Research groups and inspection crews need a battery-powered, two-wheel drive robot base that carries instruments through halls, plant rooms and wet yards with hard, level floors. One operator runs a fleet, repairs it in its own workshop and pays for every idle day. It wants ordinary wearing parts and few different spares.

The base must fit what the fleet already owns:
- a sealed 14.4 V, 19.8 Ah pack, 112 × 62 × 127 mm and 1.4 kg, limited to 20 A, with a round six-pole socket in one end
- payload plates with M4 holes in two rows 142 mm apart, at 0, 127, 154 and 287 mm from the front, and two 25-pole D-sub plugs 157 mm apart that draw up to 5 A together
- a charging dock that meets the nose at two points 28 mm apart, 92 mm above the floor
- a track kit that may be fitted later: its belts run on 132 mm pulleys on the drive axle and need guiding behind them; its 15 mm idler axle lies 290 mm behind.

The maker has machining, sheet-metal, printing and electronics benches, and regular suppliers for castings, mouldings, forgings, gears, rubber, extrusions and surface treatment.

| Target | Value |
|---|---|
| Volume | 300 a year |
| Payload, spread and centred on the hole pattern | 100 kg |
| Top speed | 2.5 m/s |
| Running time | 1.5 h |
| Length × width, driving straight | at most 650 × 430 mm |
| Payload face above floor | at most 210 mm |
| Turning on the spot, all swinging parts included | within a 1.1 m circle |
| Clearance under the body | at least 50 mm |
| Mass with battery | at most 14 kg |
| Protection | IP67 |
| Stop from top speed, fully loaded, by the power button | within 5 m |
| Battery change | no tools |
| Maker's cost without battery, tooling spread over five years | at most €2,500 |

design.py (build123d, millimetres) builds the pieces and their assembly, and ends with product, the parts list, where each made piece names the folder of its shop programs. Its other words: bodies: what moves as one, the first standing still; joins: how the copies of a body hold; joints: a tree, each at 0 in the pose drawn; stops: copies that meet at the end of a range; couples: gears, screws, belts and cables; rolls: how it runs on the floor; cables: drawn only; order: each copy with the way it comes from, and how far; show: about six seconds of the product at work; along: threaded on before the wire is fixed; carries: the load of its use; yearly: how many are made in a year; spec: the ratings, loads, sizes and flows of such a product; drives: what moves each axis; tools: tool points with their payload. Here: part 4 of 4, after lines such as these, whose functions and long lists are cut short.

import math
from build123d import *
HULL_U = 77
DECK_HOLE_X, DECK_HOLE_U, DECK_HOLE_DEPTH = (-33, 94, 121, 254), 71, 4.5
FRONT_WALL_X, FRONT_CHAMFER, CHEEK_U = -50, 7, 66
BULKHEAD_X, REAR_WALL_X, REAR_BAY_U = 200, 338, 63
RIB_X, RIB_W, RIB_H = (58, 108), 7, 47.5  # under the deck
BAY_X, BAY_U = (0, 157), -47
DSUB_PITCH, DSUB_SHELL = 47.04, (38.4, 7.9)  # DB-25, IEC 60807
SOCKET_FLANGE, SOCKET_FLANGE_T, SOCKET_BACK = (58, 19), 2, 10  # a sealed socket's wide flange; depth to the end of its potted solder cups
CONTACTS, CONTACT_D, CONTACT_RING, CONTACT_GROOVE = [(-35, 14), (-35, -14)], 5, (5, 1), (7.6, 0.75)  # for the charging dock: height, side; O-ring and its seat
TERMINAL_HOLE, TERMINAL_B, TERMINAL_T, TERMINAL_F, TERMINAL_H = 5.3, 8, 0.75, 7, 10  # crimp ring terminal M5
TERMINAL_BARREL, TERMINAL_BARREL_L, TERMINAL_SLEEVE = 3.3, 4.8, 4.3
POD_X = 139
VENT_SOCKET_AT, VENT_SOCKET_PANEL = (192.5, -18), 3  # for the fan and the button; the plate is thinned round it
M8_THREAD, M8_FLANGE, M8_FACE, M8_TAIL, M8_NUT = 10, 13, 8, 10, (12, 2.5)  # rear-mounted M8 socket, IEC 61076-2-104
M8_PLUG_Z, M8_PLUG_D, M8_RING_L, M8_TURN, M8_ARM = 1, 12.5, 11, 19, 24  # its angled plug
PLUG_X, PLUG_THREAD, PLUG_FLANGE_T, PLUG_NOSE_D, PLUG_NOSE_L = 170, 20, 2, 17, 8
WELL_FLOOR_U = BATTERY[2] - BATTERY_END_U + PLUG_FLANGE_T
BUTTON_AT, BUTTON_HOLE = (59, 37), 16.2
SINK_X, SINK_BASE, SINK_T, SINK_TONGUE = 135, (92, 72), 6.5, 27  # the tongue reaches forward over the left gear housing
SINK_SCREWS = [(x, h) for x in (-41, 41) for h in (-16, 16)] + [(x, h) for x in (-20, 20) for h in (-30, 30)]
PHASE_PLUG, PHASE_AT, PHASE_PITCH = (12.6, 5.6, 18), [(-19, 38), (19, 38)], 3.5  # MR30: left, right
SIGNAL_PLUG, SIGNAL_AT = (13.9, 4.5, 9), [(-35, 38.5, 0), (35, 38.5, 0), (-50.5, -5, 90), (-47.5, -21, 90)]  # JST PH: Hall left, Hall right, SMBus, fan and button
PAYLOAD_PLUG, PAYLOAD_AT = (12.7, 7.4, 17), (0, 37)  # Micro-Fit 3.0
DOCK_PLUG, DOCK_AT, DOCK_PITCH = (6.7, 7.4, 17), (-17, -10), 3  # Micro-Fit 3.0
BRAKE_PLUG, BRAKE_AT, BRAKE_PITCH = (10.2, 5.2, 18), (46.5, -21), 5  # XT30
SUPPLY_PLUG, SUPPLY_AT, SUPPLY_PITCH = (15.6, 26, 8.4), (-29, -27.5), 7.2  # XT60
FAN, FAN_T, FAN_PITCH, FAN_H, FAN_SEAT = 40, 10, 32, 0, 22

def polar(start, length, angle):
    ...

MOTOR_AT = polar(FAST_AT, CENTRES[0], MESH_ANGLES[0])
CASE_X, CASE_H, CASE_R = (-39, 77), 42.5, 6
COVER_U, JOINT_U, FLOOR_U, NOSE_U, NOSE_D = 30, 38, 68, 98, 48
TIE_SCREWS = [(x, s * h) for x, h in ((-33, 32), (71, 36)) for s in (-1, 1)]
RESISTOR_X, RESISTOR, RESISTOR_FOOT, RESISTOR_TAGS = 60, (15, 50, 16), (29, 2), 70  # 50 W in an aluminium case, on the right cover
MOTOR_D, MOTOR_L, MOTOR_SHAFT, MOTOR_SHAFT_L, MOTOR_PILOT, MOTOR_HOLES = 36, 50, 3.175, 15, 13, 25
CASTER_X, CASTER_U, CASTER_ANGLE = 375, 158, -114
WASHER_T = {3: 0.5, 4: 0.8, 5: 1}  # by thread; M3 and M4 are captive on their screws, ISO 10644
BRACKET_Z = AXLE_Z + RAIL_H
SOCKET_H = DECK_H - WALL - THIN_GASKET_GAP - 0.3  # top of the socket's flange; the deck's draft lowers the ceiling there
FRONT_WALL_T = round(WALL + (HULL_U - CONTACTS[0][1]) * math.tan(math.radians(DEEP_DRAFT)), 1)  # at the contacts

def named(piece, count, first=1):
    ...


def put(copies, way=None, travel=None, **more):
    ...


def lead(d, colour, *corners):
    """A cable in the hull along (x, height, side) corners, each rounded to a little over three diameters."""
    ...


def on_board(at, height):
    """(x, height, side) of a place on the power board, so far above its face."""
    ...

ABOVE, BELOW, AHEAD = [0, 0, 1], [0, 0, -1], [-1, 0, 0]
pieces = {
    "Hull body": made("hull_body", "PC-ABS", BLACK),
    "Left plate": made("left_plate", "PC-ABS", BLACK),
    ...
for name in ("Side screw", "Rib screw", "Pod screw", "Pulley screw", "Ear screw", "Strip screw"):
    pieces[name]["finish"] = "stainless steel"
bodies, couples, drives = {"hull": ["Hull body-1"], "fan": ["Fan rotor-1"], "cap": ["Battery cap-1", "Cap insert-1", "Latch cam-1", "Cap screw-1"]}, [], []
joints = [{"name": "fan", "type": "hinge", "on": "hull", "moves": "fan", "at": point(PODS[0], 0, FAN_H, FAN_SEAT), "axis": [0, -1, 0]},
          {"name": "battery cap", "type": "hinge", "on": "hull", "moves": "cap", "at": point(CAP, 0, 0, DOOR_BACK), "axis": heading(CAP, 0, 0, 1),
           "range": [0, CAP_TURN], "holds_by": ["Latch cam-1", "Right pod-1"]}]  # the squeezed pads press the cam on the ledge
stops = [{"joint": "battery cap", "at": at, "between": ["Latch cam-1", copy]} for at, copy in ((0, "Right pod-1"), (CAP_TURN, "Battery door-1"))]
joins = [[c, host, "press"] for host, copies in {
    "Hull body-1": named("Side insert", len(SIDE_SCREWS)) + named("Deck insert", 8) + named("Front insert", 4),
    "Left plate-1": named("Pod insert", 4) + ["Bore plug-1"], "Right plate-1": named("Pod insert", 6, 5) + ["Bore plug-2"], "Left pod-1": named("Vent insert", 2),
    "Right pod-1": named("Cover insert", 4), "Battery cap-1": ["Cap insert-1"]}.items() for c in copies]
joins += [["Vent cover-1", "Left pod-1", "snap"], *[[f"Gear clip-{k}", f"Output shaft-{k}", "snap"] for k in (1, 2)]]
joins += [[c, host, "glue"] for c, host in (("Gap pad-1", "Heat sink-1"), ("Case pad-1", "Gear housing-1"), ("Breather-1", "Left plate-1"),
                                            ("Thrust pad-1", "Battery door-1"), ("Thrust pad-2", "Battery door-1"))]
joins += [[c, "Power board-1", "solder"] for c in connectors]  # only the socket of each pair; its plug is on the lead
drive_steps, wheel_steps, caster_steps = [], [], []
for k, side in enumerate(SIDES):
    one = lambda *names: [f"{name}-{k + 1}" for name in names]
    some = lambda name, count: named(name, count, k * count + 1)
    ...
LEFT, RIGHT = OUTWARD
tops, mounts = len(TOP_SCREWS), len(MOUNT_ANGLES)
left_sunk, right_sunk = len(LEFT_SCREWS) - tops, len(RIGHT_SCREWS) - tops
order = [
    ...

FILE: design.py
    {"group": "chassis", "steps": [
        put(["Left plate-1"]), put(named("Pod insert", 4) + ["Bore plug-1"], LEFT, 14), put(["Vent socket-1", "Breather-1"], RIGHT, 12), put(["Vent socket nut-1"], LEFT, 10),
        put(["Hull gasket-1", "Sink gasket-1"], RIGHT, 8), put(["Heat sink-1"], RIGHT, 20), put(named("Sink screw", len(SINK_SCREWS)), LEFT, 12),
        put(["Gap pad-1"] + named("Board spacer", 4), RIGHT, 5), put(["@board"], RIGHT, 5), put(named("Board screw", 4), RIGHT, 26),
        put(["@drive unit"], RIGHT, 95), put(named("Drive screw", mounts), LEFT, 15)]},
    # The motors, the resistor and the vent socket are plugged in on the bench. The chassis stops 70 short for the battery's, the bays' and the dock's leads.
    put(["@chassis"], LEFT, 245), put(named("Side screw", left_sunk) + named("Rib screw", tops), LEFT, 15), put(named("Drive screw", mounts, mounts + 1), RIGHT, 15),
    put(["Front plate-1"], AHEAD, 30), put(named("Front screw", 4), AHEAD, 15),
    {"group": "left pod", "steps": [put(["Left pod-1"]), put(named("Vent insert", 2), LEFT, 12)]},
    put(["@left pod"], LEFT, 15), put(named("Pod screw", 4), LEFT, 28), put(["Vent plug-1", "Vent plug ring-1"], LEFT, 35),
    {"group": "vent", "steps": [put(["Vent cover-1"]), put(["Power button-1"], LEFT, 20), put(["Button nut-1"], RIGHT, 15),
                                put(["Fan frame-1", "Fan rotor-1"], RIGHT, 10), put(named("Fan screw", 4), RIGHT, 20)]},
    put(["@vent"], LEFT, 28), put(named("Vent screw", 2), LEFT, 14),
    {"group": "right pod", "steps": [put(["Right pod-1"]), put(named("Cover insert", 4), RIGHT, 10)]},
    put(["@right pod"], RIGHT, 15), put(named("Pod screw", 4, 5) + named("Ear screw", 2), RIGHT, 30),
    put(["Battery-1"], RIGHT, 145),
    {"group": "cap", "steps": [put(["Battery cap-1"]), put(["Cap insert-1"], LEFT, 10)]},
    {"group": "door", "steps": [put(["Battery door-1"]), put(named("Thrust pad", 2), LEFT, 10), put(["@cap"], RIGHT, 10), put(["Latch cam-1"], LEFT, 6), put(["Cap screw-1"], LEFT, 12)]},
    put(["@door"], path=[[0, 0, 5], [0, 25, 0]]), put(["Guide strip-1"], RIGHT, 6), put(named("Strip screw", 4), RIGHT, 12),
    put(["Caster bracket-1"], [1, 0, 0], 95), put(named("Bracket screw", 4), ABOVE, 40),
    *caster_steps, *wheel_steps,
]

# Rails:
#   VBAT  12 to 16.8 V, 20 A: battery, battery plug, two 2.5 mm2 leads, supply connector, 25 A blade fuse.
#   DOCK  16.8 V, 3 A from the dock's charger: two contacts in the nose, 0.75 mm2 leads, dock connector, 4 A fuse, and a diode into VBAT that keeps the contacts dead.
#   VM    VBAT behind the 40 A changeover relay. It feeds six BTN8982 half bridges (three a motor, 20 A peak), and the bays through a 5 A fuse.
#         The controller holds both drives together to 14 A from the pack, which leaves the bays their 5 A; the peak is then there below a third of top speed.
#         Rearward torque is held to 5.5 N m a wheel (12 A in reversing, 8 A in braking), so that the empty robot keeps its tail down.
#   5 V   1 A from VM by a step-down module: Hall sensors, and the fan behind a resettable fuse of its own.  3.3 V from 5 V: controller.
# Stop: the red button lies in the relay's coil circuit, and the controller reads it. When it opens, the relay's resting contact lays
# the brake resistor across VM and the motors brake through the bridges' diodes: 112 kg stop from top speed in 3.7 m.
# If the fuse or the pack opens at speed, the motors keep relay and controller alive, and the controller switches the resistor in until the relay drops.
# While it runs, a seventh half bridge switches the same resistor in above 17.5 V, for the braking energy that a full pack refuses.
# Each motor has three 1.5 mm2 phase leads to its phase connector and a six-core lead to a signal connector: three Hall sensors and the winding's thermistor.
# Heat: the gear cases pass theirs to the heat sink's tongue. With the walls that is 1.5 W/K, or 27 K for the 40 W lost on level ground at full load and speed.
# The fan is switched by a MOSFET; its two wires and the button's two end in the sealed M8 plug, and have a loop for taking the cover off.
# Each bay has a four-core lead with VM, ground and the UART; the two share the payload connector's UART poles.
# The front bay's lead and the dock's are taped under the deck along the right side. They and the battery's have 100 mm to spare, and lie clear of the board's parts.
LOW_H, HIGH_H, POST_H, CROSS_H = 37, 40.8, 44.5, 47.5  # two levels between the well and the deck's ribs; over the rear tie post; across the hull behind it
GAP_U = 42.5  # between the well's back and the board
PHASE_D, HALL_D, SUPPLY_D, BAY_D, THIN_D, WIRE_D = 2.4, 3, 3.2, 3.4, 1.8, 1.2
OVER_POST = [(RIB_X[0] - 1, 29.5), (TIE_SCREWS[-1][0] - 4, POST_H), (CASE_X[1] + 1, POST_H), (CASE_X[1] + 8, LOW_H)]
cables = []
for k, s in enumerate((1, -1)):
    motor = (MOTOR_AT[0], s * MOTOR_AT[1])
    ends = [(PHASE_D, colour, 7 + 3 * n, on_board((PHASE_AT[k][0] - s * (n - 1) * PHASE_PITCH, PHASE_AT[k][1]), PHASE_PLUG[2])) for n, colour in enumerate(("blue", "yellow", "orange"))]
    for d, colour, u, end in ends + [(HALL_D, "black", 17, on_board(SIGNAL_AT[k], SIGNAL_PLUG[2]))]:
        run = [polar(motor, MOTOR_D / 2, 15)] if s > 0 else [polar(motor, MOTOR_D / 2, 45), polar(motor, 36, 45)]
        cables.append(lead(d, colour, *[(*p, -s * u) for p in run + OVER_POST], (end[0], LOW_H, -s * u), (end[0], end[1], end[2] - 6), end))
x, h, u = on_board(BRAKE_AT, BRAKE_PLUG[2])
tag, tag_u = RESISTOR_TAGS / 2 - 1, RESISTOR[2] / 2 - COVER_U
for pole, run in ((x + BRAKE_PITCH / 2, [(RESISTOR_X, tag, tag_u), (OVER_POST[1][0], POST_H, tag_u)]),
                  (x - BRAKE_PITCH / 2, [(RESISTOR_X, -tag, tag_u), (RESISTOR_X, -tag, 0), (RESISTOR_X, tag, 0), (OVER_POST[1][0], POST_H, 0)])):
    cables.append(lead(PHASE_D, "brown", *run, (pole - 1, POST_H - 1, run[-1][2]), (pole - 1, POST_H - 1, GAP_U - 3), (pole, h, GAP_U - 3), (pole, h, u)))
x, h, u = on_board(PAYLOAD_AT, PAYLOAD_PLUG[2])
cups_h, side_u, turn_x = SOCKET_H - SOCKET_BACK + BAY_D / 2 + 0.3, 13 - HULL_U, BULKHEAD_X - 10
cables += [lead(BAY_D, "grey", (BAY_X[0], cups_h, BAY_U - DSUB_SHELL[1] / 2), (BAY_X[0], POST_H, side_u), (CASE_X[1] + 8, POST_H, side_u), (CASE_X[1] + 8, HIGH_H, -28),
                (turn_x - 55, HIGH_H, -28), (turn_x - 35, HIGH_H, -2), (turn_x, HIGH_H, -2), (turn_x, HIGH_H, 22), (x - 3, HIGH_H, 22), (x - 3, h + 1, u - 5), (x - 3, h + 1, u)),
           lead(BAY_D, "grey", (BAY_X[1], cups_h, BAY_U + DSUB_SHELL[1] / 2), (BAY_X[1], HIGH_H, -25), (turn_x + 5, HIGH_H, -8), (turn_x + 5, HIGH_H, 28),
                (x + 3, HIGH_H, 28), (x + 3, h + 1, u - 5), (x + 3, h + 1, u))]
x, h, u = on_board(DOCK_AT, DOCK_PLUG[2])
for k, (colour, (contact_h, contact_u)) in enumerate(zip(("red", "black"), CONTACTS)):
    wall_x, lane_u, cross_x, pole = FRONT_WALL_X + FRONT_WALL_T + WASHER_T[5] + TERMINAL_BARREL / 2, side_u - 4 - 2.5 * k, CASE_X[1] + 12 + 2 * k, h + (k - 0.5) * DOCK_PITCH
    cables.append(lead(THIN_D, colour, (wall_x, contact_h + TERMINAL_F + TERMINAL_H, contact_u), (wall_x, 20 - 5 * k, contact_u), (wall_x, 38, lane_u), (CASE_X[0] + 3, POST_H, lane_u),
                       (cross_x - 1, POST_H, lane_u), (cross_x - 1, CROSS_H, -30), (cross_x - 1, CROSS_H, GAP_U), (cross_x + 4, pole, GAP_U), (x, pole, GAP_U), (x, pole, u)))
x, h, u = on_board((SUPPLY_AT[0], SUPPLY_AT[1] + SUPPLY_PLUG[1] / 2), SUPPLY_PLUG[2] / 2)
plug_u, loop_u = WELL_FLOOR_U + 7, GAP_U + 4.5
for s, colour in ((-1, "red"), (1, "black")):
    pole, start, top, front, foot = x + s * SUPPLY_PITCH / 2, PLUG_X + 2 * s, 28 + 2 * s, SINK_X - 10 - 2 * s, 4 - 2 * s
    cables.append(lead(SUPPLY_D, colour, (start, 0, plug_u), (start, top, loop_u), (front, top, loop_u), (front, foot + 2, loop_u), (pole, foot + 5, loop_u + 4 - 2 * s), (pole, h + 5, u), (pole, h, u)))
x, h, u = on_board(SIGNAL_AT[2], SIGNAL_PLUG[2])
cables.append(lead(THIN_D, "white", (PLUG_X + 6, 0, plug_u), (PLUG_X + 6, 30, GAP_U), (x + 8, 30, GAP_U), (x + 8, h, GAP_U), (x, h, u - 7), (x, h, u)))
x, h, u = on_board(SIGNAL_AT[3], SIGNAL_PLUG[2])
button, fan_x = (POD_X + BUTTON_AT[0], BUTTON_AT[1]), POD_X - FAN / 2
ends = [(colour, [(fan_x, 45), (button[0] - 18, 45), polar(button, 6, 180)]) for colour in ("yellow", "blue")]
ends = [(colour, [(fan_x, 28), *run]) for colour, run in ends] + [(colour, [(fan_x - 9, 28), (fan_x - 9, FAN_H + 8), (fan_x, FAN_H + 8)]) for colour in ("black", "red")]
for k, (colour, end) in enumerate(ends):
    pole, cup, pod_u = h + (-3, -5, 3, 5)[k], polar(VENT_SOCKET_AT, 1.75, (225, 315, 135, 45)[k]), HULL_U + M8_PLUG_Z + M8_TURN + 1.3 * (k - 1.5)
    cables.append(lead(WIRE_D, colour, (x, pole, u), (x, pole, u - 6), (*cup, u - 6), (*cup, HULL_U - M8_TAIL)))
    loop = [(VENT_SOCKET_AT[0], VENT_SOCKET_AT[1] + M8_ARM), (VENT_SOCKET_AT[0], 16), (POD_X + 30, 16), (POD_X + 30, 28), *end]
    cables.append(lead(WIRE_D, colour, *[(*p, pod_u) for p in loop]))

product = {
    "name": "2WD Rover Pro robot base",
    "yearly": 300,
    "pieces": pieces, "bodies": bodies, "joins": joins, "joints": joints, "stops": stops, "couples": couples, "drives": drives, "cables": cables, "order": order,
    "rolls": {"along": AHEAD, "wheels": [["left wheel", "Tyre-1"], ["right wheel", "Tyre-2"]]},
    "tools": [{"on": "Hull body-1", "at": [sum(DECK_HOLE_X) / 4, 0, BRACKET_Z], "payload_kg": 100}],
    "carries": [{"on": ["Hull body-1"], "newtons": 981}],
    "show": [
        {"move": {"left swivel": -CASTER_ANGLE, "right swivel": -CASTER_ANGLE}, "seconds": 1},
        {"move": {"roll": 600, "fan": 1800, "left caster wheel": 690, "right caster wheel": 690}, "seconds": 2.5},
        {"move": {"left swivel": 180 - CASTER_ANGLE, "right swivel": 180 - CASTER_ANGLE}, "seconds": 0.8},
        {"move": {"roll": 0, "fan": 3600, "left caster wheel": 1380, "right caster wheel": 1380}, "seconds": 2.2},
    ],
    "spec": {"size": [586, 390, 254], "grams": 12000, "volts": 14.4, "ip": 67, "run_hours": 1.5},
}
